## Background
A rental firm hires out welding equipment to fabrication shops. It needs a collaborative robot arm with six axes that carries a TIG torch, stands on the customer's welding table and works beside the welder. Each unit moves to a new site every few weeks, gets knocked, is set up by people new to it, and is repaired in branch workshops. The maker builds 4,000 a year. It is a robot builder with machining, sheet metal, welding, painting and electronics assembly, and regular suppliers of pressings, forgings, castings, profiles, rubber and plastic mouldings, composites, heat treatment and drive components.

## Goals
- Reach 1300 mm, from the shoulder's axis to the centre of the last joint.
- Payload 12.5 kg at the tool face, torch and holder included.
- Every joint reaches at least 100°/s; base and tool joints turn at least 300° each way.
- Returns to a taught point within 0.1 mm.
- Can be led by hand and notices when the torch touches something.
- When power fails at standstill, the arm holds its load and the last joint's centre sinks by 30 mm at most.
- A damaged joint or link is exchanged with hand tools within two hours.

## Constraints
- Arm, stand and torch together under 45 kg.
- Shoulder axis at least 250 mm above the table; footprint at most 300 mm across.
- Table: 16 mm holes at 50 mm pitch.
- The arm also fits the firm's other stands: four M8 threads and two opposite 8 mm dowels on a 170 mm circle.
- Tool face to ISO 9409-1-50-4-M6.
- Torch: 300 A, water-cooled, 30 mm round neck, 42 mm hose package. Welding current must stay out of the arm.
- Supply: 48 V from a cabinet, 20 A lasting, 32 A for two seconds, through an M23 plug; typical draw 350 W.
- IP54, 0 to 50 °C, welding dust and spatter.
- Safety to ISO 10218-1.

The designer's answer:

## What the shoulder has to hold

The worst pose is the arm straight and level. I split the reach into 612.7 mm of upper arm, 571.55 mm of forearm and 119.85 mm to the last joint, 1304 mm in all. The payload weighs 12.5 x 9.81 = 123 N. The tool face can lie up to 167 mm beyond the first wrist joint, which puts 123 x 1.351 = 166 N m on the shoulder and 123 x 0.739 = 91 N m on the elbow. The arm's own weight adds about 120 and 45 N m by estimate, so I need some 286 and 136 N m for as long as the arm holds still there. The base turns about a vertical axis and only has to accelerate.

At the first wrist joint, a load centred on the tool face has a lever of at most 167 mm, or 21 N m.

Returning within 0.1 mm at 1304 mm decides the gear. A planetary gear with 3 arcminutes of backlash would let the wrist wander by 1.1 mm. A strain wave gear has practically none, is hollow and can be bought complete with its crossed roller bearing. I take 101:1 everywhere.

## Six hollow joints in three sizes

One joint size for all six axes would be simplest to stock. But the large gear weighs 3.1 kg and the small one 0.63 kg. Three large gears at the wrist would add 2.47 x 9.81 x (1.184 + 1.184 + 1.304) = 89 N m to the shoulder, which it does not have. So there are three sizes: gear size 32 for base and shoulder, 25 for the elbow, 17 for the three wrists.

With a gear efficiency of about 0.75, the motors give:
- large: 3.7 x 101 x 0.75 = 280 N m;
- elbow: 1.9 x 101 x 0.75 = 144 N m, of which the gear's lasting rating allows 135;
- wrists: 0.55 x 101 x 0.75 = 42 N m.

At 120°/s the large motor runs at 2,020 rpm. Elbow and wrists are rated for 180°/s.

Each joint is a barrel with a side port square to its output, so two joints couple without a link between them. In the large size the port's cavity is 139 mm across behind an 82 mm bore, so no rigid slide could be drawn out of it. The housings are therefore A356 cast round a sand core, heat-treated to T6 and then bored. Stator bore and front bearing seat are held to the gear's seat and pilot.

For the power failure I want something that holds without current. A pin dropped into a wheel fixed to the shaft would stop the rotor dead and send the shock through the gear. So the pin drops between the six spokes of a spring steel star, clamped between two friction washers. It slips at 5.5 N m in the large joints, which is 555 N m at the output, nearly twice what the shoulder must hold. Before a spoke meets the pin the motor turns 60° at most, 0.6° at the joint. Over levers of 1304, 691 and 120 mm that lowers the last joint by 22 mm.

Each joint has an incremental ring on the motor shaft and a 20-bit absolute ring for the output. One count of the latter is 0.008 mm at full reach. A steel tube through the hollow shaft brings the output's angle back to the board and keeps the wires off the fast shaft.

## Tubes, and seams that a branch workshop can open

The upper arm is a 6061-T6 tube, 107.95 mm across with a 3.2 mm wall. Under the 555 N m that the brake lets through, its thinnest section beside the end sockets sees 555,000 / 22,700 = 24 MPa, where welding leaves some 110 MPa of yield, so stiffness decides. The welds' fatigue must still be worked out. The payload bends it enough to lower the wrist by 0.48 mm. The forearm's 86 x 2.75 mm tube used here as well would more than double that. The flared ends are turned from 6061-T6 and welded on; the couplings are turned and drilled after welding, so that they line up.

A cast elbow bend brings the forearm back towards the base's axis. Its centre line lies 137 mm beside the upper arm's, which leaves 40 mm between the tubes.

At the wrists, eight radial M3 screws hold each seam. At the brake's 71 N m they carry about 200 N each. At a large seam the same eight would carry 555 / 0.0725 / 8 = 957 N each, and all would have to come out for a repair. There I use a V clamp in two halves of 7075-T6 with two M5 screws (M4 at the elbow size). By estimate its friction holds 650 N m, still to be tested. A spigot 8 mm long centres the link before three dowels, 4 mm proud, find their holes, and the dowels fit one way only. At the wrists one screw stands 10° out of step for the same reason.

A moulded NBR band covers each seam. At the turning seams it presses a PTFE ring against the housing. The caps are injection moulded in ASA, 24,000 a year in three sizes, over EPDM gaskets.

## Wires inside, welding current outside

Three loose 2 mm² cores and a data cable run from board to board through the middle of every joint and wind round each other as it turns. The narrowest way is 7 mm, so the plugs pass one at a time, the 6.5 mm data plug first. The 42 mm hose package cannot follow them. It hangs outside from a support in the welding cell.

A 9 mm phenolic disc separates torch and arm. Insulating bushes surround its four screws, and the two dowels end blind on opposite sides with 4 mm of laminate behind each hole.

Each joint's drive board has a second processor that can drop the brake and pull the stop line. In the three larger joints an aluminium spreader leads the bridge's heat to the rear plate.

If the foot touched the table and the return lead were clamped elsewhere than to the work, the arm's earth wire could carry the welding current. So an 8 mm phenolic ring is bonded under the foot and goes with it to every stand. The stand's two dowels fit the ring and end in 14 mm holes in the foot, 3 mm clear of the metal, and insulating bushes surround the four M8 screws. At the 555 N m where the base's brake slips, the bond sees 0.6 MPa. The M8 screws are tightened to 8 N m and no more, on every stand. That gives some 5 kN each, where 3.8 kN keeps the ring closed when the shoulder's brake slips, and puts 66 MPa of shear on the bushes' 2 mm rims. The usual 25 N m would break the rims and let the heads touch the foot. People new to the arm set it up, and the usual 30% scatter at 8 N m can leave 3.5 kN, so bushes that bear 25 N m must come before release.

Foot and ring alone would put the shoulder 189 mm above their seat. A taller foot would raise it on every stand, so I add a separate cast pedestal on a 254 mm plate. The plate takes four table bolts 100 mm apart. At the 555 N m where the shoulder's brake slips, a pair pulls some 5.6 kN.

## Building it and taking it apart

Each joint is built and tested as a unit. The stator is bonded in, then come rotor and bearings, rear plate, gear, output flange with cable tube, brake, encoder rings and board. On the table the plate is bolted down first, because the pedestal covers its bolts. Then pedestal, foot with its ring, joints and links go on in turn, with the wires threaded at each step. To exchange a joint, the branch opens the caps, unplugs the leads, rolls back the bands and undoes the seams.

## What holds and what does not

- Reach: met, 1304 mm.
- Payload: missed as a lasting load at full stretch. Shoulder and elbow are asked some 286 and 136 N m there, against lasting ratings of 280 and 135. Their peaks of 330 and 150 N m cover it for a time, which the winding sensors limit. Before release the large motor and the large and elbow gears must be rated for the lasting load, including the weight this adds, which has to be worked out. The elbow motor's 144 N m is only 6% above the estimated 136, so it must be checked against the same load. 12.5 kg is 123 N and would leave a force sensor for 100 N blind to touch, so the bought one measures to 300 N and 30 N m. A full load centred on the tool face, 19 mm from the sensor's middle, leaves 177 N and 27.7 N m of that for the hand's push. It may feel light touches less finely, and its overload limit must be tested. A load whose centre lies beyond the tool face goes further over the lasting ratings.
- Speed: met joint by joint, 120 and 180°/s. The rail cannot feed all six at full power, so the controller plans within 20 A.
- Turning range: met by the joints themselves, 360° each way at base and tool. With the torch on, the outside hose winds round the arm, so how far it lets them turn is to be tested. The elbow stops at 160°, where the arm folds onto itself. The wires' life is to be tested.
- Return within 0.1 mm: to be tested.
- Hand guiding and contact: to be tested. The sensor's 30 N m over 0.38 m to the electrode is 79 N sideways, before the torch's own weight.
- Sinking: missed by estimate. The spokes allow 22 mm, and the star then slips until the fall is spent, without gear losses 286 / (555 - 286) = 1.06 times as far again at the shoulder and much the same at the elbow: some 45 mm against 30. More spokes must be worked out before release, as a clutch firm enough would overload the V clamps; slip under load is to be tested.
- Exchange within two hours: to be tested. Threading the wires will take most of it.
- Mass: 40.8 kg as drawn. The model still has the present large motor and the present large and elbow gears. Whether the stronger motor and gears stay within the 4.2 kg left is to be worked out before release.
- Height and footprint: met, 295 mm and 254 mm.
- Table: met, 16.5 mm holes 100 mm apart. Other stands: met, four M8 and two 8 mm dowels on 170 mm. Tool face: met in size, four M6 on 50 mm and a 31.5 mm recess, but the standard's fits aren't in the model yet. Torch: met, 300 A, 30 mm neck. M23 plug: its 28 A covers 20 A lasting; the maker must confirm 32 A for two seconds.
- Welding current: insulation to be tested, at the torch and under the foot. The return lead must still be clamped to the work, because an arm that touches the work bridges the ring under its foot. The stiffness that this ring costs is to be tested, and so is whether the foot's screws stay tight at 8 N m.
- 350 W, IP54 and 0 to 50 °C: to be tested, with the drive boards at about 80 °C by estimate in the hottest air.
- Welding dust, spatter and knocks: to be tested. The arc's ozone cracks stretched NBR, so the bands need another rubber.
- ISO 10218-1: to be tested and assessed. A hand needs 100 mm and has 40 between the tubes, so the elbow's force there must be limited.

design.py (build123d, millimetres) builds the pieces and their assembly, and ends with product, the parts list, where each made piece names the folder of its shop programs. Its other words: bodies: what moves as one, the first standing still; joins: how the copies of a body hold; joints: a tree, each at 0 in the pose drawn; stops: copies that meet at the end of a range; couples: gears, screws, belts and cables; cables: drawn only; order: each copy with the way it comes from, and how far; show: about six seconds of the product at work; stands: false if it is held, hung or bolted down; mounted: what a wall, door or bench holds; yearly: how many are made in a year; spec: the ratings, loads, sizes and flows of such a product; drives: what moves each axis; tools: tool points with their payload; unit: two parts of one bought reducer or screw; tolerances: datums, sizes and fits that matter, by piece. Part 1 of 3:

FILE: design.py
"""Six-axis collaborative welding robot: 1300 mm reach, 12.5 kg payload, on a pedestal, with a TIG torch."""

import functools
import math
from collections import defaultdict
from types import SimpleNamespace

from build123d import *


# ---------------------------------------------------------------- axes
BASE_PLATE_T, PEDESTAL_H = 19.05, 87
SHOULDER_H = 180.7
UPPER_ARM, FOREARM = 612.7, 571.55
UPPER_SIDE, FOREARM_SIDE, WRIST_SIDE = 176, 39, 174.15
WRIST_2, WRIST_3 = 119.85, 116.55
POSE = {"base": 44, "shoulder": -19.5, "elbow": -91.2, "wrist 1": -32.5, "wrist 2": 84.5, "wrist 3": -145}
ELBOW_FOLD = 160  # the joint itself turns 360 each way; beyond this the arm folds onto itself
RATIO = 101

# ---------------------------------------------------------------- standards
PITCH = {2.5: 0.45, 3: 0.5, 4: 0.7, 5: 0.8, 6: 1.0, 8: 1.25, 10: 1.5}
TAP_DRILL = {2.5: 2.05, 3: 2.5, 4: 3.3, 5: 4.2, 6: 5.0, 8: 6.8, 10: 8.5}
CLEAR = {2.5: 2.9, 3: 3.4, 4: 4.5, 5: 5.5, 6: 6.6, 8: 8.5, 10: 11}
HEAD = {2.5: 4.5, 3: 5.5, 4: 7, 5: 8.5, 6: 10, 8: 13, 10: 16}
RUN_OUT = 3  # pitches of drilled hole under a blind thread
LEAD = 0.5  # lead-in chamfer
EDGE_BREAK = 0.5  # chamfer on cut edges that a hand meets
PLAY = 0.02  # a side, off a spigot; some take half or twice as much
SEAT_PLAY, JOURNAL_OVER, DOWEL_TIGHT, DOWEL_PLAY = 0.025, 0.012, 0.02, 0.03  # on the diameter: bearing seats H7, journals m5
R6 = {10: 0.024, 18: 0.029, 30: 0.035}  # ISO 286, up to that size: the middle of r6
CLIP_GROOVE, CLIP_T, CLIP_GROOVE_W, CLIP_LAND = {10: 9.6, 13: 12.4, 17: 16.2}, 1, 1.1, 1  # DIN 471
STOCK = 1.2  # on cast faces that are machined

# ---------------------------------------------------------------- what all joints share
LIP, LIP_H, LIP_ANGLE, LIP_ROOT = 2.7, 3.5, 15, 1  # tapered lip of a clamped coupling, and the radius at its root
CLAMP_W, CLAMP_GAP, CLAMP_THREAD, CLAMP_HEAD_ROOM, CLAMP_FILLET = 11.2, 3.175, 9, 1.1, 0.762
END_WALL, PORT_WALL = 11, 14
DOWEL_D, DOWEL_L, DOWEL_IN, DOWEL_SLOT = 5, 10, 6, 1
TIGHT_DEPTH, SLIP_DEPTH, COUPLING_PLAY = DOWEL_IN + 1, DOWEL_L - DOWEL_IN + 1.5, 0.1
PIN_ANGLES = (90, 180, 270)
GEAR_BOLTS, PLATE_SCREW_ANGLES = 12, (45, 135, 235, 315)
RADIAL_SCREWS, RADIAL_THREAD, COUNTERSINK = 8, 6, 6.9
RADIAL_KEY = 10  # one screw stands so many degrees out of step, so that a wrist goes on one way only
SLIDE_H, SLIDE_GAP, SLIDE_RIM, SLIDE_RECESS = 2.7, 0.3, 0.8, 1.7
BAND_STRETCH, BAND_OVER = 1.012, 1  # a band is moulded that much wider than its seat
GUIDE_L, GUIDE_WALL, GUIDE_PLAY = 10, 1, 0.08  # the bush closes by 0.03 at most when it is pressed in
LINER_WALL, LINER_L, LINER_RIM = 0.45, 8, 1
BEARING_W, BEARING_RELIEF, SEAL_W, WAVE_H = 7, 0.5, 4, 0.8
GEAR_PILOT, HAT_RIM = 6, 3
FLAT, BRAKE_FLAT = 1, 0.9
WASHER_T, STAR_T, NUT_H, NUT_PITCH = 1.5, 1.52, 4, 1
STAR_TEETH, TOOTH_W, TOOTH_H, TOOTH_R = 6, 4, 4, 0.8
PIN_D, PIN_STROKE, PIN_CLEAR, PIN_BUSH_D, PIN_BUSH_L = 4, 3.5, 0.5, 7, 6
GUARD_W, GUARD_H = 7, 13  # the rear plate's wall round the brake: it guides the pin and carries the read heads
SOLENOID_L, SOLENOID_W, SOLENOID_H, SOLENOID_FOOT, SOLENOID_SCREWS = 15, 14, 11, 2, 10
RING_H, READER_L, READER_H, READER_SCREWS, READER_THREAD = 4, 10, 5, 6, 7
POST_H, POST_STUD, POST_THREAD, BOARD_T, BOARD_HOLE = 28, 4, 5.2, 1.6, 3.2
POST_ANGLES, SOLENOID_ANGLE, READER_ANGLES, MOTOR_ANGLE = (30, 150, 270), 200, (300, 120), 90
READERS = [(READER_ANGLES[0], 0), (READER_ANGLES[0], 1), (READER_ANGLES[1], 1)]  # angle and ring; the mean of two opposite heads is blind to a side shift of the output's ring
BRAKE_PLUG_ANGLE, PLUG_IN, PLUG_H, PLUG_ENDS, LEAD_D, LEAD_SLOT = 228, 5, 6, 5.5, 1.3, 4.763
CORE_D, CORE_PITCH, CORE_Z, DATA_D = 2.4, 2.5, 9, 1.6  # a bus lead: three loose cores of 2 mm2, and the data cable
CONTACT_PITCH, CONTACT_BACK, CONTACT_FOOT, CONTACT_POST, CONTACT_L = 4.7, 13, 8, 1.2, 10
CONTACTS = {2.4: 25, 3: 35, 2: 20}  # pin and lasting amperes of 0 V, 48 V and earth: each of another size, so that no two can change places
CONTACT_SLEEVE, CONTACT_END = 1.4, CONTACT_POST + CONTACT_L - CONTACT_FOOT / 2  # a sleeved socket is so much thicker than its pin, and ends there
DATA_PLUG_Y, ANCHOR_L, ANCHOR_W = -11, 3, 14
SPREADER_X, SPREADER_FRONT, SPREADER_TIP, SPREADER_BACK, SPREADER_SHELF = 30, 13, 18, 28.5, 2  # under the large board's motor bridge
SPREADER_SCREW_ANGLES, SPREADER_GRIP, PAD_FRONT, PAD_T, PAD_ROOM = (42, 60), 10, 16.5, 3, 2.6
SKIRT_H, BEAD_H, CAP_THREAD, CAP_BOSS_R, CAP_WASHER_T = 1.5, 3.5, 7.5, 3.4, 0.5
SKIRT_GAP, SKIRT_T = 1, 1.3  # a side, over the raw barrel: casting, moulding and paint together stray by 0.7
GASKET_T, GASKET_ROOM, GASKET_W, GASKET_OVER = 2, 1.6, 2.7, 0.7  # it stands over the barrel, and the skirt centres it
CAP_SCREW_LENGTHS = (20, 30, 40)


def joint_size(**given):
    """A joint stands along z: cap up, output down, side port along +x, origin where the two axes cross."""
    s = SimpleNamespace(**given)
    s.port_r, s.band_r, s.collar_r, s.recess_r = s.r - 1.5, s.r - 1, s.r - 3.7, s.r - 1.5
    s.seat_r = s.band_r - s.band_t
    s.spigot_r = s.pilot_r - 2 * PLAY
    if s.clamped:
        s.neck_r = s.lip_r - LIP_H
    s.cap_screw_r = s.r - 6.5
    s.pitch_r = s.gear * 1.27
    s.collar_z = -s.out + s.band / 2
    s.slide_z = s.collar_z + SLIDE_GAP
    s.mouth_z = s.slide_z + SLIDE_H - SLIDE_RECESS
    s.face_z = -s.out + s.flange_t
    s.end_z = -s.out - s.spigot
    s.head_z = s.face_z - s.flange_grip
    s.cam_z = s.face_z + 3
    s.seat_z = s.face_z + s.gear_l
    s.front_z = s.seat_z + SEAL_W + 1 + BEARING_RELIEF
    s.stack_z = s.front_z + BEARING_W + 1.5
    s.pot_z = s.stack_z + s.stack + s.winding + 1
    s.plate_z = s.pot_z + s.plate_t
    s.rear_z = s.plate_z - 1.2 - WAVE_H - BEARING_W
    s.brake_z = s.plate_z + 3
    s.star_z = s.brake_z + WASHER_T
    s.disc_z = s.star_z + STAR_T + WASHER_T
    s.ring_z = s.plate_z + GUARD_H + 0.5
    s.guide_z = s.ring_z - 1 - GUIDE_L  # below the motor's encoder ring, whose press would close the bush
    s.clip_z = s.ring_z + READER_H + RING_H
    s.board_z = s.plate_z + POST_H
    s.tube_z = s.end_z + 1.5
    s.tube_l = s.clip_z + CLIP_GROOVE_W + CLIP_LAND - s.tube_z
    s.plate_r, s.guard_r, s.lining_r = s.plate_screws_r + s.plate_m / 2 + 2.2, s.star_r + 1, s.star_r - TOOTH_H
    s.solenoid_r, s.reader_r = s.guard_r + GUARD_W + 0.5, s.ring_r + 0.4
    s.motor_ring_d, s.output_ring_d = s.thread - 2, s.guide - 1
    s.motor_seat_d, s.output_seat_d = (d + next(over for size, over in R6.items() if d <= size) for d in (s.motor_ring_d, s.output_ring_d))
    s.lead_r = (s.gap_r + s.stator_r) / 2
    return s


# port_x, tube_x: the anchors of the two bus leads. way: the bore of the cable guide in its middle. cooled: it lies on a heat spreader
LARGE_BOARD = SimpleNamespace(name="Large", r=48, hole_r=10.5, post_r=41, port_x=42, tube_x=-15, way=9, cooled=True, encoder_plugs=(288, 316, 130),
                              motor_y=34, motor_blade=6.3, motor_amps=20, pitch=5, plug_w=11, plug_h=18, motor_d=4.5)
SMALL_BOARD = SimpleNamespace(name="Small", r=36, hole_r=6.5, post_r=30, port_x=31, tube_x=-12, way=7, cooled=False, encoder_plugs=(290, 318, 122),
                              motor_y=29, motor_blade=2.8, motor_amps=10, pitch=4, plug_w=8, plug_h=12, motor_d=3.2)

LARGE = joint_size(
    name="Large", r=75, wall=4, out=88, port=88, band=12, band_t=1.5, clamped=True, pilot_r=41, blend=6, fill_round=6,
    rim_z=58.5, rim_slant=16, top_z=89, top_slant=4, cap_round=10, cap_wall=3, cap_screws=(30, 90, 150, 210, 270, 330),
    gear=32, gear_r=71, gear_l=42, gear_step=15, gear_bolts_r=66, output_r=55, output_bolts_r=50, cam_w=18, m=5, gear_screw=35, flange_screw=16,
    flange_t=12, flange_grip=6.5, pocket=(19, 36), web=6, gear_ring=10, stator_r=47, gap_r=30, stack=31, winding=6, plate_t=6, plate_screws_r=52, plate_m=4,
    bearing=(30, 42), seal=37, nose=(25, 32), cam_d=28, rotor_d=36, thread=25, bore=19.844, tube=(19.05, 2.11), guide=18, star_r=24, ring_r=22, board=LARGE_BOARD,
    output_bolts=16, disc_t=0.8, disc_free=1.9, disc_h=1.1, spigot=8, lip_r=59, clamp_m=5, clamp_screw=25, clamp_screw_r=65, clamp_seat=16)
MIDDLE = joint_size(  # the elbow
    name="Middle", r=60, wall=3.5, out=69, port=72, band=12, band_t=1.5, clamped=True, pilot_r=31, blend=5, fill_round=5,
    rim_z=47, rim_slant=16, top_z=76, top_slant=4, cap_round=8, cap_wall=3, cap_screws=(60, 120, 240, 300),
    gear=25, gear_r=55, gear_l=34, gear_step=11, gear_bolts_r=51, output_r=42.5, output_bolts_r=38.5, cam_w=14, m=4, gear_screw=30, flange_screw=12,
    flange_t=10, flange_grip=5.5, pocket=(15.5, 27), web=5, gear_ring=8, stator_r=41, gap_r=28.5, stack=24, winding=5, plate_t=4.5, plate_screws_r=45, plate_m=3,
    bearing=(25, 37), seal=32, nose=(20, 26), cam_d=23, rotor_d=30, thread=20, bore=15.5, tube=(14.287, 1.65), guide=14, star_r=21, ring_r=19, board=LARGE_BOARD,
    output_bolts=12, disc_t=0.65, disc_free=1.55, disc_h=0.9, spigot=8, lip_r=46.7, clamp_m=4, clamp_screw=20, clamp_screw_r=51.6, clamp_seat=12)
SMALL = joint_size(
    name="Small", r=47, wall=3.5, out=60, port=WRIST_2 - 60, band=8, band_t=1.2, clamped=False, pilot_r=41.8, blend=5,
    rim_z=35.5, rim_slant=18, top_z=61, top_slant=3, cap_round=6, cap_wall=2.4, cap_screws=(55, 180, 305),
    gear=17, gear_r=40, gear_l=26.5, gear_step=7, gear_bolts_r=37, output_r=30, output_bolts_r=27, cam_w=11, m=3, gear_screw=25, flange_screw=10,
    flange_t=7, flange_grip=4.5, pocket=(13, 31), web=4.5, gear_ring=6.5, stator_r=28, gap_r=18, stack=13, winding=4.5, plate_t=4.5, plate_screws_r=32, plate_m=3,
    bearing=(20, 32), seal=26, nose=(15, 21), cam_d=18, rotor_d=24, thread=17, bore=11.8, tube=(11.112, 1.47), guide=11, star_r=18, ring_r=16, board=SMALL_BOARD,
    output_bolts=16, disc_t=0.45, disc_free=1.05, disc_h=0.6, spigot=4)
LONG_PORT = WRIST_SIDE - FOREARM_SIDE - SMALL.out

# ---------------------------------------------------------------- pedestal and foot
PEDESTAL_R, PEDESTAL_TOP_R, PEDESTAL_WALL, PEDESTAL_RING = 126.5, 99.5, 8, 26
BASE_PLATE_R, TABLE_HOLE = 127, 16.5
POCKET_W, POCKET_R, POCKET_Z, SPOT_D = 124, 92, 16, 21
PEDESTAL_WASHER_T = 2
PEDESTAL_SCREWS = [(x, y) for x in (-50, 50) for y in (-98, 98)]
TABLE_BOLTS = [(x, y) for x in (-50, 50) for y in (-50, 50)]  # welding table, 16 mm holes at 50 mm
FOOT_R, FOOT_RIM, FOOT_BOLTS_R, FOOT_SEAT, FOOT_ROOM_R, SCALLOP_R = 95, 15, 85, 24, 70, 11
FOOT_H = SHOULDER_H - LARGE.out
FOOT_DOWEL_D, FOOT_DOWEL_IN, FOOT_SLOT, FOOT_THREAD = 8, 10, 2, 18
INSULATION_T, DOWEL_ROOM_D, DOWEL_ROOM_H = 8, 14, 7  # the ring under the foot, and the room in the foot that keeps a stand's dowels off the metal
FOOT_BUSH_D, FOOT_BUSH_L, FOOT_BUSH_RIM, FOOT_BUSH_T = 12, 30, 16, 2  # insulation round the foot's four screws
INLET_Z, INLET_Y, INLET_SPOT, INLET_D, INLET_L = 40, 80, 40, 20, 12
INLET_FLANGE, INLET_FLANGE_T, INLET_SCREWS, INLET_THREAD, INLET_SEAL = 28, 3, 22.6, 8, (22, 1.5)  # M23 receptacle with a square flange

# ---------------------------------------------------------------- arm
UPPER_TUBE, FOREARM_TUBE = (107.95, 3.2), (86, 2.75)  # diameter, wall
FLARE_L, FLARE_RIM, TUBE_LAP = 32, 11, 10
BEND_IN, BEND_OUT = UPPER_SIDE - FOREARM_SIDE - MIDDLE.out, 76
BEND_R, BEND_WALL, BEND_END = BEND_IN - MIDDLE.band / 2, 4, 13
FOREARM_END_L = 10
UPPER_TUBE_L = UPPER_ARM - LARGE.port - MIDDLE.port - 2 * FLARE_L
FOREARM_TUBE_L = FOREARM - BEND_OUT - FLARE_L - SMALL.port - FOREARM_END_L

# ---------------------------------------------------------------- tool end, from the centre of wrist 3
TOOL_R, TOOL_END_Z, TOOL_ROOM_R, TOOL_WEB_Z, TOOL_WEB_R = SMALL.port_r, -110, 36, -88, 17
SOCKET_Z, SOCKET_X, SOCKET_FLAT_H, SOCKET_L = -78.5, 41.3, 16, 6
SOCKET_D, SOCKET_PLATE_W, SOCKET_PLATE_T, SOCKET_SCREWS_Y = 9, 32, 2, 11
SENSOR_R, SENSOR_Z, SENSOR_H, SENSOR_BOLTS_R, SENSOR_HUB_BOLTS_R, SENSOR_BORE_R = 37, -92, 11, 31.5, 22, 10
SENSOR_PILOT_H = 7  # it enters before the dowel does
TOOL_SEAL_R, TOOL_SEAL_H = 40, 5
TOOL_BOARD_R, TOOL_POST_R, TOOL_POST_H, TOOL_POST_ANGLES = 31, 22, 6, (60, 180, 300)
TOOL_PLUG_X, TOOL_ANCHOR, SENSOR_PLUG_ANGLE, SENSOR_LEAD_R = 24, (-11, -20), 120, 13
TOOL_PLUG_H, SOCKET_LEAD_D = 7.3, 2.5
ISO_R, ISO_BOLTS_R, ISO_RECESS_D, ISO_DEPTH, ISO_PIN, ISO_THREAD = 31.5, 25, 31.5, 6.2, 6, 8  # ISO 9409-1-50-4-M6

# ---------------------------------------------------------------- torch holder and torch
DISC_R, DISC_T, ADAPTER_R, ADAPTER_H = 38, 9, 37, 41
DISC_PIN_IN = 4  # a dowel on each side clocks the disc; both end blind in it, opposite each other
BUSH_D, BUSH_L, BUSH_RIM, BUSH_T, BUSH_SEAT = 8, 30, 13, 1.8, 18  # insulation round the four screws and their heads
POST_W, BRACKET_W, POST_L, LEG_T = 32, 31.75, 40, 12
BRACKET_Z = -WRIST_3 - DISC_T - ADAPTER_H
BRACKET_SCREWS = [(-6, -8), (-6, 8)]
POST_PIN_X, POST_PINS_Y, LEG_PINS_Y, LEG_PINS_UP = 8, 10, 11, 19.5  # two dowels at each end of the bracket, into a hole and a slot
TORCH_AT, TORCH_TILT, TORCH_BACK = (94, 0, -205), 17, 36
HOLDER_Z, HOLDER_H, HOLDER_W, HOLDER_FRONT, HOLDER_SLIT, HOLDER_SCREW_X, HOLDER_SEAT, HOLDER_SCREWS_Y = -146, 21, 40, 27, 1.2, 21, 14, 8
TORCH_SQUARE, LEDGE_H = 42, 4  # a ledge of the clamp lies against the back of the torch's square
NECK_D, NECK_M, NECK_THREAD, COLLAR_R, COLLAR_H = 30, 22, 12, 27, 50
HEAD_AT, HEAD_ANGLE, HEAD_L, NOZZLE_L, STICK_OUT = (24, 0, -204), 33, 88, 22, 5
HOSE_D, HOSE_RIB, HOSE_BEND_R, HOSE_BEND, HOSE_TURN = 42, 4.5, 180, 42, 222
# The hose is fast at the torch only, and hangs from a support of the welding cell
HOSE_WAY = [("wrist 2 link", (-806, -420, 728)), ("wrist 2 link", (-757, -327, 751)), ("forearm", (-646, -217, 778)), ("forearm", (-525, -103, 815)),
            ("upper arm", (-330, 130, 940)), ("upper arm", (-90, 295, 940)),  # behind the elbow
            ("foot", (12, 334, 767)), ("foot", (39, 352, 534)), ("foot", (62, 363, 296)), ("foot", (75, 400, 90)), ("foot", (110, 520, 26)), ("foot", (125, 580, 22))]

WELD = [((0, 3, 21, 24, 0, 0), 0.6), ((-40, 15, 35, 50, 30, -40), 0.9), ((-7.5, -7.2, 23.1, 18, 14.2, -66.1), 0.9), ((-7.5, -9.3, 14, 6.8, 14.2, -66.1), 0.4)]
SEAM = [(-4.5, -7.7, 11.1, 2.9, 10, -44.5), (-1.8, -4.4, 6, 0.4, 5, -22.6), (0, 0, 0, 0, 0, 0), (0.6, 5, -5.9, 2.4, -4.4, 24.3), (-0.5, 9.6, -10.4, 7.6, -7.1, 50.7), (-3.2, 12.7, -12.7, 14.9, -7.1, 79.1)]
RETURN = [((-3.2, 15.9, -0.7, 30, -7.1, 79.1), 0.4), ((0, 0, 0, 0, 0, 0), 0.8)]

UP = (Align.CENTER, Align.CENTER, Align.MIN)
DOWN = (Align.CENTER, Align.CENTER, Align.MAX)
ALONG_X = Rot(0, 90, 0)
OVER = Rot(180, 0, 0)


# ================================================================ features
def tan(degrees):
    return math.tan(math.radians(degrees))


def polar(r, degrees, z=0):
    return (r * math.cos(math.radians(degrees)), r * math.sin(math.radians(degrees)), z)


def circle_of(r, count, z=0, first=0):
    return [Rot(0, 0, first + k * 360 / count) * Pos(r, 0, z) for k in range(count)]


def from_below(places):
    return [place * OVER for place in places]


def corner_points(points):
    """An outline with its corners cut: each point, and the middle of the arc that leads to it, if any.
    A third number at a corner is its radius or, if negative, its chamfer."""
    out = []
    for k, p in enumerate(points):
        here = Vector(*p[:2])
        if len(p) == 2:
            out.append((here, None))
            continue
        back, on = ((Vector(*q[:2]) - here).normalized() for q in (points[k - 1], points[(k + 1) % len(points)]))
        half = math.radians(back.get_angle(on)) / 2
        setback = p[2] / math.tan(half) if p[2] > 0 else -p[2]
        middle = here + (back + on).normalized() * p[2] * (1 / math.sin(half) - 1) if p[2] > 0 else None
        out += [(here + back * setback, None), (here + on * setback, middle)]
    return out


def section(points, plane=Plane.XZ):
    path = corner_points(points)
    with BuildSketch(plane) as sketch:
        with BuildLine():
            for (start, _), (end, middle) in zip(path, path[1:] + path[:1]):
                if middle is not None:
                    ThreePointArc(start, middle, end)
                elif (end - start).length > 1e-6:
                    Line(start, end)
        make_face()
    return sketch.sketch


def bore(places, d, depth):
    with Locations(*places):
        Cylinder(d / 2, depth, align=DOWN, mode=Mode.SUBTRACT)


def relieve(places, d, height):
    with Locations(*places):
        Cylinder(d / 2, height, align=UP, mode=Mode.SUBTRACT)


def tap(places, m, depth):
    bore(places, TAP_DRILL[m], depth + RUN_OUT * PITCH[m])
    bore(places, m, depth)


def tight_holes(places):
    bore(places, DOWEL_D - DOWEL_TIGHT, TIGHT_DEPTH)


def slip_holes(places, play):
    with Locations(*places):
        CounterSinkHole((DOWEL_D + play) / 2, DOWEL_D / 2 + LEAD, depth=SLIP_DEPTH, counter_sink_angle=90)


def hole_and_slot(places):
    """For two dowels that stand in a row along y."""
    slip_holes(places[:1], DOWEL_PLAY)
    with BuildSketch(Plane(places[1])) as slot:
        SlotCenterToCenter(DOWEL_SLOT, DOWEL_D + DOWEL_PLAY, rotation=90)
    extrude(slot.sketch, -SLIP_DEPTH, mode=Mode.SUBTRACT)


def turned(points):
    with BuildPart() as piece:
        revolve(section(points), Axis.Z)
    return piece.part


def ring(inside, outside, height):
    with BuildPart() as piece:
        Cylinder(outside / 2, height, align=UP)
        relieve([Pos()], inside, height)
    return piece.part


def lip_outline(s, z, way):
    """The outside of a clamped coupling, from its face at z into the piece, which lies toward way."""
    return [(s.lip_r, z, -0.3), (s.lip_r, z + way * LIP), (s.neck_r, z + way * (LIP + LIP_H * tan(LIP_ANGLE)), LIP_ROOT), (s.neck_r, z + way * s.band / 2, LIP_ROOT)]


def pin_circle(s, z):
    return [Pos(polar(s.output_bolts_r, a, z)) for a in PIN_ANGLES]


def radial_places(r, z):
    return [Rot(0, 0, RADIAL_KEY * (k == 0)) * place * ALONG_X for k, place in enumerate(circle_of(r, RADIAL_SCREWS, z, 180 / RADIAL_SCREWS))]


# ================================================================ housings
def slanted(z, degrees):
    return Plane(Pos(0, 0, z) * Rot(0, -degrees, 0))


def rim_height(s, x):
    return s.rim_z + x * tan(s.rim_slant)


def cap_bosses(s):
    """The spot-faced top of each boss that takes a cap screw."""
    return [Rot(0, 0, a) * Pos(s.cap_screw_r, 0, round(rim_height(s, polar(s.cap_screw_r, a)[0]) - 1.5, 1)) for a in s.cap_screws]


def gear_holes(s, z):
    return from_below(circle_of(s.gear_bolts_r, GEAR_BOLTS, z))


def plate_holes(s, z):
    return [Rot(0, 0, a) * Pos(s.plate_screws_r, 0, z) for a in PLATE_SCREW_ANGLES]


def port_face(s, port):
    return port if s.clamped else port + s.band / 2


def port_pins(s, port):
    return [ALONG_X * place for place in pin_circle(s, port)]


@functools.cache
def tee(r, port_r, blend):
    """Barrel and side port, blended, longer than any housing."""
    with BuildPart() as body:
        Cylinder(r, 4 * r, rotation=(0, 0, 180))
        Cylinder(port_r, 2.5 * r, rotation=(0, 90, 0), align=UP)
        fillet(body.edges().filter_by(GeomType.BSPLINE), blend)
    return body.part


def housing_core(s, port):
    """The room that the sand core leaves, with its three prints; seats keep their stock."""
    inner, web_z, ring_z, hub_z = s.r - s.wall, s.seat_z + s.web, s.seat_z + s.gear_ring, s.front_z + BEARING_W
    hub_r, pot_r, hole_r, low = s.bearing[1] / 2 + 3, s.stator_r + 3.5, s.seal / 2 - 1.5 - STOCK, s.mouth_z - 20
    face, port_room, print_r = port_face(s, port), s.port_r - s.wall, s.pilot_r - STOCK
    behind = face - (PORT_WALL if s.clamped else END_WALL + 0.5)
    ring_r = s.gear_bolts_r - s.m - 1
    trough = [(ring_r, ring_z), (ring_r - 2, web_z, 1.5), (pot_r, web_z, 2)] if ring_r - pot_r > 8 else [(pot_r, ring_z, 2)]
    with BuildPart() as relief:  # thins the gear room's wall where sand lies on both sides of it
        Cylinder(port_room, behind - 2, rotation=(0, 90, 0), align=UP)
        Cylinder(s.gear_r + 3, 4 * s.r, mode=Mode.SUBTRACT)
        split(bisect_by=Plane.XY.offset(s.seat_z - GEAR_PILOT + 1))
    with BuildPart() as core:
        with Locations((0, 0, low)):
            Cylinder(inner, rim_height(s, s.r) + 20 - low, rotation=(0, 0, 180), align=UP)
        revolve(section([(0, 0), (face + 20, 0), (face + 20, -print_r), (behind, -print_r), (behind, -port_room, 3 if s.clamped else 1), (0, -port_room)]), Axis.X)
        # gear room wall, web, bearing hub and motor pot
        revolve(section([(s.r, low), (s.r, ring_z), *trough, (pot_r, s.pot_z + STOCK), (s.stator_r - STOCK, s.pot_z + STOCK), (s.stator_r - STOCK, web_z, 2),
                         (hub_r, web_z, 2), (hub_r, hub_z), (s.bearing[1] / 2 - STOCK, hub_z), (s.bearing[1] / 2 - STOCK, s.front_z + STOCK), (hole_r, s.front_z + STOCK),
                         (hole_r, s.seat_z - STOCK), (s.gear_r - STOCK, s.seat_z - STOCK, 2), (s.collar_r - 1, low)]), Axis.Z, mode=Mode.SUBTRACT)
        # metal fills the slits between the gear room's wall and the port; behind a clamped port it carries the arm, and ends in rounds well clear of the bore
        with BuildSketch(Plane.XY.offset(ring_z)):
            if s.clamped:
                round_x = behind - s.fill_round
                round_y = math.sqrt((s.r + s.fill_round) ** 2 - round_x ** 2)
                Polygon((0, 0), (round_x, -round_y), (behind + 1, -round_y), (behind + 1, round_y), (round_x, round_y), align=None)
                with Locations((round_x, -round_y), (round_x, round_y)):
                    Circle(s.fill_round, mode=Mode.SUBTRACT)
            else:
                Rectangle(2 * behind + 2, s.wall)
            Rectangle(1.2 * s.r, 2 * s.r)
            Circle(s.r - 1, mode=Mode.SUBTRACT)
            if not s.clamped:
                with Locations((0.6 * s.r, 0)):
                    Rectangle(face, s.r, align=(Align.MIN, Align.CENTER), mode=Mode.SUBTRACT)
        extrude(amount=-s.r, mode=Mode.SUBTRACT)
        if s.clamped:
            with Locations(ALONG_X * Pos(0, 0, behind - 1.5)):
                Cylinder(print_r, 5, align=UP)
        else:
            add(relief.part)
        # lugs for the rear plate, bosses for the cap
        for place in plate_holes(s, s.pot_z + STOCK):
            with BuildSketch(Plane(place)):
                Circle(s.plate_m / 2 + 2.2)
                Rectangle(3, s.plate_m + 4.4, align=(Align.MAX, Align.CENTER))
            extrude(amount=web_z - 1 - s.pot_z - STOCK, mode=Mode.SUBTRACT)
        for place in cap_bosses(s):
            with BuildSketch(Plane(place).offset(-CAP_THREAD - 5)):
                with Locations((4, 0)):
                    SlotCenterToCenter(8, 2 * CAP_BOSS_R)
            boss = extrude(amount=30, mode=Mode.PRIVATE)
            add(boss.solid().split(slanted(s.rim_z + STOCK, s.rim_slant), Keep.BOTTOM), mode=Mode.SUBTRACT)
    return core.part


def gear_bore(s):
    """From the mouth in: recess for the sliding ring, gear room, pilot and seat of the gear, seat of the shaft seal."""
    room_r = s.collar_r + 0.5
    return [(s.recess_r + 0.3, s.mouth_z), (s.recess_r, s.mouth_z + 0.3), (s.recess_r, s.mouth_z + SLIDE_RECESS), (room_r, s.mouth_z + SLIDE_RECESS), (room_r, s.seat_z - GEAR_PILOT - 4),
            (s.gear_r, s.seat_z - GEAR_PILOT), (s.gear_r, s.seat_z), (s.seal / 2 + LEAD, s.seat_z), (s.seal / 2, s.seat_z + LEAD), (s.seal / 2, s.seat_z + SEAL_W),
            (s.seal / 2 - 1.5, s.seat_z + SEAL_W), (s.seal / 2 - 1.5, s.front_z + STOCK + 1)]


def motor_bore(s):
    """From the cap's side in: face and bore of the motor pot, seat of the front bearing, whose shoulder touches the outer ring only."""
    hub_z, seat_r, floor = s.front_z + BEARING_W, (s.bearing[1] + SEAT_PLAY) / 2, s.front_z - BEARING_RELIEF
    pot = [(s.plate_screws_r + s.plate_m / 2 + 3, s.pot_z + 3), (s.plate_screws_r + s.plate_m / 2 + 3, s.pot_z), (s.stator_r + LEAD, s.pot_z), (s.stator_r, s.pot_z - LEAD), (s.stator_r, s.stack_z)]
    return pot + [(seat_r + LEAD, s.stack_z), (seat_r + LEAD, hub_z), (seat_r, hub_z - LEAD), (seat_r, s.front_z), (seat_r - 1.5, s.front_z), (seat_r - 1.5, floor), (s.seal / 2 - 2, floor)]


def port_cuts(s, face):
    """What is turned from a port, outside and inside, as (radius, distance along the port)."""
    if s.clamped:
        outside = [(s.lip_r - 0.3, face), (s.lip_r, face - 0.3), *lip_outline(s, face, -1)[1:], (s.port_r + 1, face - s.band / 2)]
    else:
        outside = [(s.seat_r - 0.3, face), (s.seat_r, face - 0.3), (s.seat_r, face - s.band), (s.port_r + 1, face - s.band)]
    depth = PORT_WALL + 0.5 if s.clamped else s.band + 1
    return outside, [(s.pilot_r + LEAD, face), (s.pilot_r, face - LEAD), (s.pilot_r, face - depth), (s.pilot_r - STOCK - 1, face - depth)]


def machine_port(s, face, place):
    outside, inside = port_cuts(s, face)
    plane, axis = Plane(place * Plane.XZ.location), Axis.Z.located(place)
    revolve(section([*outside, (s.port_r + 1, face)], plane), axis, mode=Mode.SUBTRACT)
    revolve(section([*inside, (inside[-1][0], face)], plane), axis, mode=Mode.SUBTRACT)


def housing(s, port):
    body, core, face = tee(s.r, s.port_r, s.blend), housing_core(s, port), port_face(s, port)
    with BuildPart() as piece:
        add(body)
        split(bisect_by=slanted(s.rim_z, s.rim_slant), keep=Keep.BOTTOM)
        split(bisect_by=Plane.XY.offset(s.mouth_z))
        split(bisect_by=Plane.YZ.offset(face), keep=Keep.BOTTOM)
        add(core, mode=Mode.SUBTRACT)
        for cut in (gear_bore(s), motor_bore(s)):
            revolve(section([(0, cut[0][1]), *cut, (0, cut[-1][1])]), Axis.Z, mode=Mode.SUBTRACT)
        machine_port(s, face, ALONG_X)
        bore(gear_holes(s, s.seat_z), s.m, s.gear_ring + 2 * PITCH[s.m])
        bore(gear_holes(s, s.seat_z), TAP_DRILL[s.m], s.gear_ring + (2 + RUN_OUT) * PITCH[s.m])
        tap(plate_holes(s, s.pot_z), s.plate_m, 2 * s.plate_m + 1)
        relieve(cap_bosses(s), 2 * CAP_BOSS_R + 0.6, 5)
        tap(cap_bosses(s), 3, CAP_THREAD)
        if s.clamped:
            slip_holes(port_pins(s, port), COUPLING_PLAY)
        else:
            with Locations(*[ALONG_X * place for place in radial_places(s.seat_r, port)]):
                CounterSinkHole(CLEAR[3] / 2, COUNTERSINK / 2, depth=4, counter_sink_angle=90)
    return piece.part


def make_large_housing():
    return housing(LARGE, LARGE.port)


def make_middle_housing():
    return housing(MIDDLE, MIDDLE.port)


def make_small_housing():
    return housing(SMALL, SMALL.port)


def make_long_housing():
    return housing(SMALL, LONG_PORT)


# ================================================================ caps, gaskets, bands
def oval(r, z, slant):
    """A slanted cut through a cylinder of radius r."""
    with BuildSketch(slanted(z, slant)) as sketch:
        Ellipse(r / math.cos(math.radians(slant)), r)
    return sketch.sketch


def cap_screws(s):
    """Boss, length and seat of each cap screw: the longest whose head stays sunk."""
    out = []
    for boss in cap_bosses(s):
        room = s.top_z + boss.position.X * tan(s.top_slant) - boss.position.Z
        length = max(n for n in CAP_SCREW_LENGTHS if n <= max(room + 2, CAP_SCREW_LENGTHS[0]))
        out.append((boss, length, boss * Pos(0, 0, length - CAP_THREAD + 1)))
    return out


def cap_skin(s):
    bead_z, bead_r = s.rim_z + BEAD_H, s.r + SKIRT_GAP + SKIRT_T
    with BuildPart() as skin:
        loft([oval(s.r - 0.2, bead_z - 1, s.rim_slant), oval(s.r - 2, s.top_z, s.top_slant)], ruled=True)
        fillet(skin.faces().sort_by(Axis.Z)[-1].edges(), s.cap_round)
        loft([oval(bead_r + 0.05, s.rim_z - SKIRT_H, s.rim_slant), oval(bead_r, bead_z, s.rim_slant)], ruled=True)
        for _, _, seat in cap_screws(s):
            with BuildSketch(Plane(seat)):
                with Locations((5, 0)):
                    SlotCenterToCenter(10, 6.4)
            extrude(amount=20, taper=-2, mode=Mode.SUBTRACT)
    return skin.part


def cap_room(s):
    """What the mould's core forms: the hollow, the skirt's recess and the screw holes."""
    with BuildPart() as room:
        loft([oval(s.r - 0.2 - s.cap_wall, s.rim_z, s.rim_slant), oval(s.r - 1.9 - s.cap_wall, s.top_z - s.cap_wall, s.top_slant)], ruled=True)
        fillet(room.faces().sort_by(Axis.Z)[-1].edges(), s.cap_round - s.cap_wall)
        for boss, _, seat in cap_screws(s):
            for start, width in ((Plane(boss).offset(-3), 6.9), (Plane(seat).offset(-2), 9.8)):
                with BuildSketch(start):
                    with Locations((5, 0)):
                        SlotCenterToCenter(10, width)
                extrude(amount=60, taper=-1, mode=Mode.SUBTRACT)
        loft([oval(s.r + SKIRT_GAP + 0.2, s.rim_z - 5, s.rim_slant), oval(s.r + SKIRT_GAP - 0.05, s.rim_z + GASKET_ROOM, s.rim_slant)], ruled=True)
        for boss, _, seat in cap_screws(s):
            with Locations(boss):
                Cone(3.2, 3.3, 4, align=UP, mode=Mode.SUBTRACT)
                height = seat.position.Z - boss.position.Z
                Cone(CLEAR[3] / 2 + height * tan(0.6), CLEAR[3] / 2, height, align=UP)
    return room.part


def cap(s):
    skin, room = cap_skin(s), cap_room(s)
    with BuildPart() as piece:
        add(skin)
        add(room, mode=Mode.SUBTRACT)
    return piece.part


def make_large_cap():
    return cap(LARGE)


def make_middle_cap():
    return cap(MIDDLE)


def make_small_cap():
    return cap(SMALL)


def gasket(s):
    """The cap squeezes it by a fifth."""
    stretch = 1 / math.cos(math.radians(s.rim_slant))
    with BuildPart() as piece:
        with BuildSketch():
            Ellipse((s.r + GASKET_OVER) * stretch, s.r + GASKET_OVER)
            Ellipse((s.r - GASKET_W) * stretch, s.r - GASKET_W, mode=Mode.SUBTRACT)
        extrude(amount=GASKET_T)
    return piece.part


def make_large_gasket():
    return gasket(LARGE)


def make_middle_gasket():
    return gasket(MIDDLE)


def make_small_gasket():
    return gasket(SMALL)


def band(s):
    """As moulded, in 40 Shore A. It is stretched onto its seat and squeezed edgewise between the next link's shoulder and the sliding ring,
    by 0.7, which presses that ring onto the housing with 65 to 100 N."""
    return ring(round(2 * s.seat_r / BAND_STRETCH, 1), 2 * s.band_r, s.band + BAND_OVER)


def make_large_band():
    return band(LARGE)


def make_middle_band():
    return band(MIDDLE)


def make_small_band():
    return band(SMALL)


def sliding_ring_outline(s):
    """The band bears on its rim, and its top seals and slides on the turned floor of the housing's recess."""
    inner, outer, rim_r = s.collar_r + 0.2, s.recess_r - 0.4, s.band_r + 0.3  # room to grow when it is warm
    return [(inner, 0), (rim_r, 0), (rim_r, SLIDE_RIM), (outer, SLIDE_RIM), (outer, SLIDE_H, -0.2), (inner, SLIDE_H)]


def make_large_sliding_ring():
    return turned(sliding_ring_outline(LARGE))


def make_middle_sliding_ring():
    return turned(sliding_ring_outline(MIDDLE))


def make_small_sliding_ring():
    return turned(sliding_ring_outline(SMALL))


# ================================================================ couplings
def clamp_outline(s):
    inner, floor, half = s.neck_r + 0.8, s.lip_r + 0.5, CLAMP_W / 2
    wide, narrow = LIP + (LIP_H - 0.8) * tan(LIP_ANGLE), LIP - 0.5 * tan(LIP_ANGLE)
    return [(inner, -half), (s.seat_r, -half, -LEAD), (s.seat_r, half, -LEAD), (inner, half), (inner, wide), (floor, narrow), (floor, -narrow), (inner, -wide)]


def clamp_screw(s, y, side=1):
    return Pos(side * s.clamp_screw_r, y, 0) * Rot(-90 * side, 0, 0)


def clamp(s):
    """Half of a V clamp: a screw's head sits in one end, in a round-cornered pocket that opens to the outside, and the other half's screw runs into the other.
    At 6 N m on M5 (large) or 3 on M4 (middle), friction alone holds 650 or 320 N m, more than the brakes let through."""
    with BuildPart() as pocket:
        with BuildSketch(Plane(clamp_screw(s, s.clamp_seat))):
            with Locations((5, 0)):
                SlotCenterToCenter(10, HEAD[s.clamp_m] + CLAMP_HEAD_ROOM)
        extrude(amount=s.r)
        fillet(pocket.faces().sort_by(Axis.Y)[0].edges(), CLAMP_FILLET)
    with BuildPart() as piece:
        revolve(section(clamp_outline(s)), Axis.Z, 180)
        split(bisect_by=Plane.XZ.offset(-CLAMP_GAP / 2), keep=Keep.BOTTOM)
        bore([clamp_screw(s, s.clamp_seat)], CLEAR[s.clamp_m], s.clamp_seat)
        add(pocket.part, mode=Mode.SUBTRACT)
        tap([clamp_screw(s, CLAMP_GAP / 2, -1)], s.clamp_m, CLAMP_THREAD)
    return piece.part


def make_large_clamp():
    return clamp(LARGE)


def make_middle_clamp():
    return clamp(MIDDLE)


def flange_outline(s):
    spigot_r, tube_r, nose_r = s.spigot_r, s.tube[0] / 2 + 0.03, s.nose[1] / 2
    if s.clamped:
        outside = [(spigot_r, -s.out), *lip_outline(s, -s.out, 1), (s.collar_r, s.collar_z, -0.3), (s.collar_r, s.collar_z + 3.5, -0.3), (s.output_r + 1, s.collar_z + 3.5), (s.output_r + 1, s.face_z)]
    else:
        outside = [(spigot_r, s.collar_z), (s.collar_r, s.collar_z, -0.3), (s.collar_r, s.face_z, -0.3)]
    pilot_r = s.pitch_r + 1 - PLAY
    inside = [(pilot_r, s.face_z), (pilot_r, s.face_z + 2, -LEAD), (nose_r, s.face_z + 2, -LEAD), (nose_r, s.face_z + 2 - SEAL_W), (nose_r - 1.5, s.face_z + 2 - SEAL_W),
              (nose_r - 1.5, s.face_z - 4), (tube_r, s.face_z - 4, -0.3), (tube_r, s.tube_z), (tube_r - s.tube[1], s.tube_z), (tube_r - s.tube[1], s.end_z, -LEAD)]
    return [(spigot_r, s.end_z, -LEAD), *outside, *inside]


def flange_holes(s, z):
    return from_below(circle_of(s.output_bolts_r, s.output_bolts, z, 180 / s.output_bolts))


def flange_pins(s, z):
    return from_below(pin_circle(s, z))


def output_flange(s):
    with BuildPart() as piece:
        revolve(section(flange_outline(s)), Axis.Z)
        with BuildSketch(Plane.XY.offset(s.head_z)):
            Circle(s.pocket[1])
            Circle(s.pocket[0], mode=Mode.SUBTRACT)
        extrude(amount=s.end_z - s.head_z, mode=Mode.SUBTRACT)
        bore(flange_holes(s, s.head_z), CLEAR[s.m], s.flange_t)
        if s.clamped:
            relieve(flange_holes(s, s.head_z), HEAD[s.m] + 0.5, s.flange_t)
            tight_holes(flange_pins(s, -s.out))
        else:
            tap(radial_places(s.pilot_r, -s.out), 3, RADIAL_THREAD)
    return piece.part


def make_large_output_flange():
    return output_flange(LARGE)


def make_middle_output_flange():
    return output_flange(MIDDLE)


def make_small_output_flange():
    return output_flange(SMALL)


# ================================================================ inside a joint
def shaft_outline(s, stock=0):
    """stock: what is left for grinding where bearings and the encoder ring sit and seals run."""
    nose, journal, guide = s.nose[0] / 2 + stock, (s.bearing[0] + JOURNAL_OVER) / 2 + stock, s.guide / 2 + GUIDE_WALL
    cam, rotor, thread = s.cam_d / 2 - 0.015, s.rotor_d / 2 - 0.025, s.thread / 2
    low, top, cam_end, collar_z, ring_r = s.face_z - 3, s.ring_z + RING_H, s.cam_z + s.cam_w, s.front_z + BEARING_W, s.motor_seat_d / 2 + stock / 2
    return [(s.bore / 2, low), (nose, low, -0.4), (nose, s.cam_z), (cam, s.cam_z, -0.4), (cam, cam_end), (journal, cam_end, -0.4), (journal, collar_z), (journal + 1.5, collar_z),
            (rotor + 1, collar_z + 0.7), (rotor + 1, s.stack_z), (rotor, s.stack_z), (rotor, s.rear_z - 0.7), (journal + 1.5, s.rear_z), (journal, s.rear_z), (journal, s.brake_z, -0.3),
            (thread, s.brake_z), (thread, s.ring_z, -0.6), (ring_r, s.ring_z), (ring_r, top, -0.3),
            (guide + 0.05, top, -0.3), (guide + 0.05, s.ring_z - LEAD), (guide, s.guide_z + GUIDE_L), (guide, s.guide_z), (s.bore / 2, s.guide_z)]


def motor_shaft(s):
    with BuildPart() as piece:
        revolve(section(shaft_outline(s)), Axis.Z)
        with Locations((s.cam_d / 2 - FLAT, 0, s.cam_z)):  # the flat that drives the wave generator
            Box(2 * FLAT, s.cam_d, s.cam_w - 1, align=(Align.MIN, Align.CENTER, Align.MIN), mode=Mode.SUBTRACT)
        with Locations((s.thread / 2 - BRAKE_FLAT, 0, s.brake_z)):  # and the one that drives the friction washers
            Box(2 * FLAT, s.thread, s.ring_z - s.brake_z, align=(Align.MIN, Align.CENTER, Align.MIN), mode=Mode.SUBTRACT)
    return piece.part


def make_large_motor_shaft():
    return motor_shaft(LARGE)


def make_middle_motor_shaft():
    return motor_shaft(MIDDLE)


def make_small_motor_shaft():
    return motor_shaft(SMALL)


def cable_tube_outline(s, stock=0):
    """Steel, so that it grows as bush and encoder ring do. Its ground neck runs in the guide bush, which centres it while the bond at its foot sets;
    above that, the ring is pressed on between a shoulder and a circlip. stock: what is left for grinding."""
    outer, inner, neck, neck_z = s.tube[0] / 2, s.tube[0] / 2 - s.tube[1], (s.guide - GUIDE_PLAY) / 2 + stock, s.guide_z - 1 - s.tube_z
    seat, groove, land, clip_z = s.output_seat_d / 2 + stock, CLIP_GROOVE[s.output_ring_d] / 2, s.output_ring_d / 2 - PLAY, s.clip_z - s.tube_z
    return [(inner, 0, -0.3), (outer, 0, -0.3), (outer, neck_z - 1), (neck, neck_z), (neck, clip_z - RING_H), (seat, clip_z - RING_H), (seat, clip_z),
            (groove, clip_z), (groove, clip_z + CLIP_GROOVE_W), (land, clip_z + CLIP_GROOVE_W), (land, s.tube_l, -0.3), (inner, s.tube_l, -0.3)]


def make_large_cable_tube():
    return turned(cable_tube_outline(LARGE))


def make_middle_cable_tube():
    return turned(cable_tube_outline(MIDDLE))


def make_small_cable_tube():
    return turned(cable_tube_outline(SMALL))


def plate_outline(s):
    seat_r, spigot_r, under = (s.bearing[1] + SEAT_PLAY) / 2, s.stator_r - PLAY / 2, s.pot_z - 1.5
    roof, top = s.rear_z + BEARING_W + WAVE_H, s.plate_z + GUARD_H
    return [(seat_r, s.rear_z, -LEAD), (seat_r + 2.5, s.rear_z, -0.3), (seat_r + 2.5, under), (spigot_r, under, -0.3), (spigot_r, s.pot_z), (s.plate_r, s.pot_z, -0.3), (s.plate_r, s.plate_z, -0.3),
            (s.guard_r + GUARD_W, s.plate_z), (s.guard_r + GUARD_W, top, -0.3), (s.guard_r, top, -LEAD), (s.guard_r, s.plate_z), (seat_r - 3, s.plate_z, -0.3), (seat_r - 3, roof), (seat_r, roof)]


def post_places(s, z):
    return [Pos(polar(s.board.post_r, a, z)) for a in POST_ANGLES]


def solenoid_holes(s, z):
    return [Rot(0, 0, SOLENOID_ANGLE) * Pos(s.solenoid_r + 3, y, z) for y in (-SOLENOID_SCREWS, SOLENOID_SCREWS)]


def reader_holes(s, z, angles=READER_ANGLES):
    return [Rot(0, 0, a) * Pos(s.reader_r + 6, y, z) for a in angles for y in (-READER_SCREWS, READER_SCREWS)]


def spreader_holes(s, up=0):
    return [Pos(polar(s.guard_r + GUARD_W / 2, a, s.plate_z + GUARD_H + up)) for a in SPREADER_SCREW_ANGLES if s.board.cooled]


def pin_guide(s):
    """Where the brake pin's line meets the outside of the wall round the brake."""
    return Rot(0, 0, SOLENOID_ANGLE) * Pos(s.guard_r + GUARD_W, 0, s.star_z + STAR_T / 2) * ALONG_X

def rear_plate(s):
    with BuildPart() as piece:
        revolve(section(plate_outline(s)), Axis.Z)
        bore(plate_holes(s, s.plate_z), CLEAR[s.plate_m], s.plate_t)
        bore(post_places(s, s.plate_z), 3, s.plate_t + 2)
        bore(solenoid_holes(s, s.plate_z), 2.5, s.plate_t + 2)
        tap(reader_holes(s, s.plate_z + GUARD_H) + spreader_holes(s), 2.5, READER_THREAD)
        bore([pin_guide(s)], PIN_BUSH_D, GUARD_W + 1)
        with BuildSketch(Plane.XY.offset(s.rear_z)):  # open to the rim: the motor's leads slip in with their plugs on
            with PolarLocations(s.lead_r + s.plate_r / 2, 1, MOTOR_ANGLE):
                SlotCenterToCenter(s.plate_r, LEAD_SLOT)
        extrude(amount=s.plate_z + GUARD_H - s.rear_z, mode=Mode.SUBTRACT)
    return piece.part


def make_large_rear_plate():
    return rear_plate(LARGE)


def make_middle_rear_plate():
    return rear_plate(MIDDLE)


def make_small_rear_plate():
    return rear_plate(SMALL)


def spreader_outline(s, front=SPREADER_FRONT):
    """Its slanted side passes the screws of a read head."""
    (cos, sin, _), reach = polar(1, READER_ANGLES[1]), s.reader_r + 2.8
    tip_x, back_x = ((reach - y * sin) / cos for y in (SPREADER_TIP, SPREADER_BACK))
    return [(tip_x, front), (SPREADER_X, front), (SPREADER_X, SPREADER_BACK), (back_x, SPREADER_BACK), (tip_x, SPREADER_TIP)]


def heat_spreader(s):
    """It stands on the rear plate's wall, on thermal paste, and its shelf reaches over the encoder rings under the board's six transistors."""
    low, height = s.plate_z + GUARD_H, POST_H - GUARD_H - PAD_ROOM
    with BuildPart() as piece:
        extrude(section(spreader_outline(s), Plane.XY.offset(low)), height, dir=(0, 0, 1))
        with BuildSketch(Plane.XY.offset(low)):
            Circle(s.ring_r + 1.2)
            Rectangle(s.r, 2 * s.r, align=(Align.MAX, Align.CENTER))
        extrude(amount=height - SPREADER_SHELF, mode=Mode.SUBTRACT)
        bore(spreader_holes(s, SPREADER_GRIP), CLEAR[2.5], SPREADER_GRIP)
        relieve(spreader_holes(s, SPREADER_GRIP), HEAD[2.5] + 0.5, height)
    return piece.part


def make_large_heat_spreader():
    return heat_spreader(LARGE)


def make_middle_heat_spreader():
    return heat_spreader(MIDDLE)


def star_outline(s):
    """Corners with their radii: a hexagon with a spoke at each corner."""
    root, half, points = s.lining_r, TOOTH_W / 2, []
    for k in range(STAR_TEETH):
        turn = Rot(0, 0, (k + 0.5) * 360 / STAR_TEETH)
        points += [(*tuple((turn * Pos(x, y)).position)[:2], TOOTH_R) for x, y in ((root, -half), (s.star_r, -half), (s.star_r, half), (root, half))]
    return points


def brake_star(s):
    with BuildPart() as piece:
        extrude(section(star_outline(s), Plane.XY), STAR_T, dir=(0, 0, 1))
        relieve([Pos()], s.thread + 0.2, STAR_T)
    return piece.part


def make_large_brake_star():
    return brake_star(LARGE)


def make_middle_brake_star():
    return brake_star(MIDDLE)


def make_small_brake_star():
    return brake_star(SMALL)


def round_board(r, hole_r, post_r, angles):
    with BuildPart() as piece:
        with BuildSketch():
            Circle(r)
            if hole_r:
                Circle(hole_r, mode=Mode.SUBTRACT)
            with Locations(*[polar(post_r, a) for a in angles]):
                Circle(BOARD_HOLE / 2, mode=Mode.SUBTRACT)
        extrude(amount=BOARD_T)
    return piece.part


def make_large_drive_board():
    return round_board(LARGE_BOARD.r, LARGE_BOARD.hole_r, LARGE_BOARD.post_r, POST_ANGLES)


def make_small_drive_board():
    return round_board(SMALL_BOARD.r, SMALL_BOARD.hole_r, SMALL_BOARD.post_r, POST_ANGLES)


def make_tool_board():
    return round_board(TOOL_BOARD_R, 0, TOOL_POST_R, TOOL_POST_ANGLES)


# ================================================================ pedestal and foot
def foot_holes(z):
    return circle_of(FOOT_BOLTS_R, 4, z, 45)


def pedestal_holes(z):
    return [Pos(x, y, z) for x, y in PEDESTAL_SCREWS]


def make_base_plate():
    with BuildPart() as piece:
        Cylinder(BASE_PLATE_R, BASE_PLATE_T, align=UP)
        chamfer(piece.edges().filter_by(GeomType.CIRCLE), EDGE_BREAK)
        relieve([Pos(x, y) for x, y in TABLE_BOLTS], TABLE_HOLE, BASE_PLATE_T)
        bore(pedestal_holes(BASE_PLATE_T), 10, BASE_PLATE_T)
    return piece.part


def pedestal_skin(stock=0):
    spread = stock * (PEDESTAL_R - PEDESTAL_TOP_R) / PEDESTAL_H
    with BuildPart() as pockets:
        half, floor = POCKET_W / 2, POCKET_Z + 1
        extrude(section([(-half, floor, 2), (half, floor, 2), (half + PEDESTAL_H * tan(2), floor + PEDESTAL_H), (-half - PEDESTAL_H * tan(2), floor + PEDESTAL_H)]), 1.5 * PEDESTAL_R, both=True)
        Cone(POCKET_R + 4, POCKET_R - 4, 2 * PEDESTAL_H, align=UP, mode=Mode.SUBTRACT)
    with BuildPart() as skin:
        revolve(section([(0, -stock), (PEDESTAL_R + spread, -stock), (PEDESTAL_TOP_R - spread, PEDESTAL_H + stock), (0, PEDESTAL_H + stock)]), Axis.Z)
        add(pockets.part, mode=Mode.SUBTRACT)
    return skin.part


def pedestal_room():
    inner, ring_z = PEDESTAL_R - PEDESTAL_WALL + 1, PEDESTAL_H - PEDESTAL_RING
    with BuildPart() as backs:  # walls and floors of the pockets
        half = POCKET_W / 2 + PEDESTAL_WALL - 1
        extrude(section([(-half, -5), (half, -5), (half + PEDESTAL_H * tan(2), PEDESTAL_H), (-half - PEDESTAL_H * tan(2), PEDESTAL_H)]), 1.5 * PEDESTAL_R, both=True)
        with Locations((0, 0, -5)):
            Cone(POCKET_R + 4 - PEDESTAL_WALL, POCKET_R - 4 - PEDESTAL_WALL, 2 * PEDESTAL_H, align=UP, mode=Mode.SUBTRACT)
    with BuildPart() as room:
        revolve(section([(0, -5), (inner, -5), (PEDESTAL_TOP_R, ring_z - 4, 5), (FOOT_ROOM_R + 5, ring_z, 3), (FOOT_ROOM_R + 3, PEDESTAL_H + 15), (0, PEDESTAL_H + 15)]), Axis.Z)
        add(backs.part, mode=Mode.SUBTRACT)
    return room.part


def make_pedestal():
    skin, room = pedestal_skin(), pedestal_room()
    with BuildPart() as piece:
        add(skin)
        add(room, mode=Mode.SUBTRACT)
        for end in (0, -1):
            chamfer(piece.faces().sort_by(Axis.Z)[end].outer_wire().edges(), EDGE_BREAK)
        relieve(pedestal_holes(POCKET_Z), SPOT_D, 5)
        bore(pedestal_holes(POCKET_Z), CLEAR[10], POCKET_Z)
        tap(foot_holes(PEDESTAL_H), 8, FOOT_THREAD)
        bore(circle_of(FOOT_BOLTS_R, 2, PEDESTAL_H), FOOT_DOWEL_D - DOWEL_TIGHT, FOOT_DOWEL_IN + 2)
    return piece.part


def foot_outline():
    s, shoulder = LARGE, FOOT_H - LARGE.band / 2
    return [(FOOT_ROOM_R, 0, -EDGE_BREAK), (FOOT_R, 0, -EDGE_BREAK), (FOOT_R, FOOT_RIM, 10), (s.port_r, shoulder - 3), (s.port_r, shoulder), *lip_outline(s, FOOT_H, -1)[::-1],
            (s.pilot_r, FOOT_H, -LEAD), (s.pilot_r, FOOT_H - 12), (FOOT_ROOM_R - 8, FOOT_H - 12, 8)]


INLET = Pos(0, INLET_Y, INLET_Z) * Rot(-90, 0, 0)


def inlet_holes(z):
    return [Pos(x * INLET_SCREWS / 2, y * INLET_SCREWS / 2, z) for x in (-1, 1) for y in (-1, 1)]


def make_foot():
    with BuildPart() as piece:
        revolve(section(foot_outline()), Axis.Z)
        with BuildSketch(Plane.XY.offset(FOOT_SEAT)):
            with PolarLocations(FOOT_BOLTS_R + 10, 4, 45):
                SlotCenterToCenter(20, 2 * SCALLOP_R)
        extrude(amount=FOOT_H, mode=Mode.SUBTRACT)
        bore(foot_holes(FOOT_SEAT), FOOT_BUSH_D + 0.1, FOOT_SEAT)
        relieve(circle_of(FOOT_BOLTS_R, 2), DOWEL_ROOM_D, DOWEL_ROOM_H)
        slip_holes(pin_circle(LARGE, FOOT_H), COUPLING_PLAY)
        relieve([INLET], INLET_SPOT, 20)
        bore([INLET], INLET_D, 20)
        tap([INLET * place for place in inlet_holes(0)], 3, INLET_THREAD)
    return piece.part


def make_insulating_ring():
    """Bonded under the foot, so that it goes with the arm to every stand; the stand's dowels fit its hole and slot."""
    with BuildPart() as piece:
        Cylinder(FOOT_R, INSULATION_T, align=UP)
        chamfer(piece.edges().filter_by(GeomType.CIRCLE), EDGE_BREAK)
        relieve([Pos()], 2 * FOOT_ROOM_R, INSULATION_T)
        relieve(foot_holes(0), FOOT_BUSH_D + 0.1, INSULATION_T)
        relieve([Pos(FOOT_BOLTS_R, 0, 0)], FOOT_DOWEL_D + 0.03, INSULATION_T)
        with BuildSketch():
            with Locations((-FOOT_BOLTS_R, 0)):
                SlotCenterToCenter(FOOT_SLOT, FOOT_DOWEL_D + 0.04)
        extrude(amount=INSULATION_T, mode=Mode.SUBTRACT)
    return piece.part


# ================================================================ tubes and elbow
def tube_socket_r(tube):
    return round(tube[0] / 2 - tube[1] + 0.5, 1)


def tube_outline(tube, length):
    outer, inner, socket = tube[0] / 2, tube[0] / 2 - tube[1], tube_socket_r(tube)
    return [(socket, 0, -0.3), (outer, 0), (outer, length), (socket, length, -0.3), (socket, length - TUBE_LAP - 1), (inner, length - TUBE_LAP - 2), (inner, TUBE_LAP + 2), (socket, TUBE_LAP + 1)]


def make_upper_tube():
    return turned(tube_outline(UPPER_TUBE, UPPER_TUBE_L))


def make_forearm_tube():
    return turned(tube_outline(FOREARM_TUBE, FOREARM_TUBE_L))
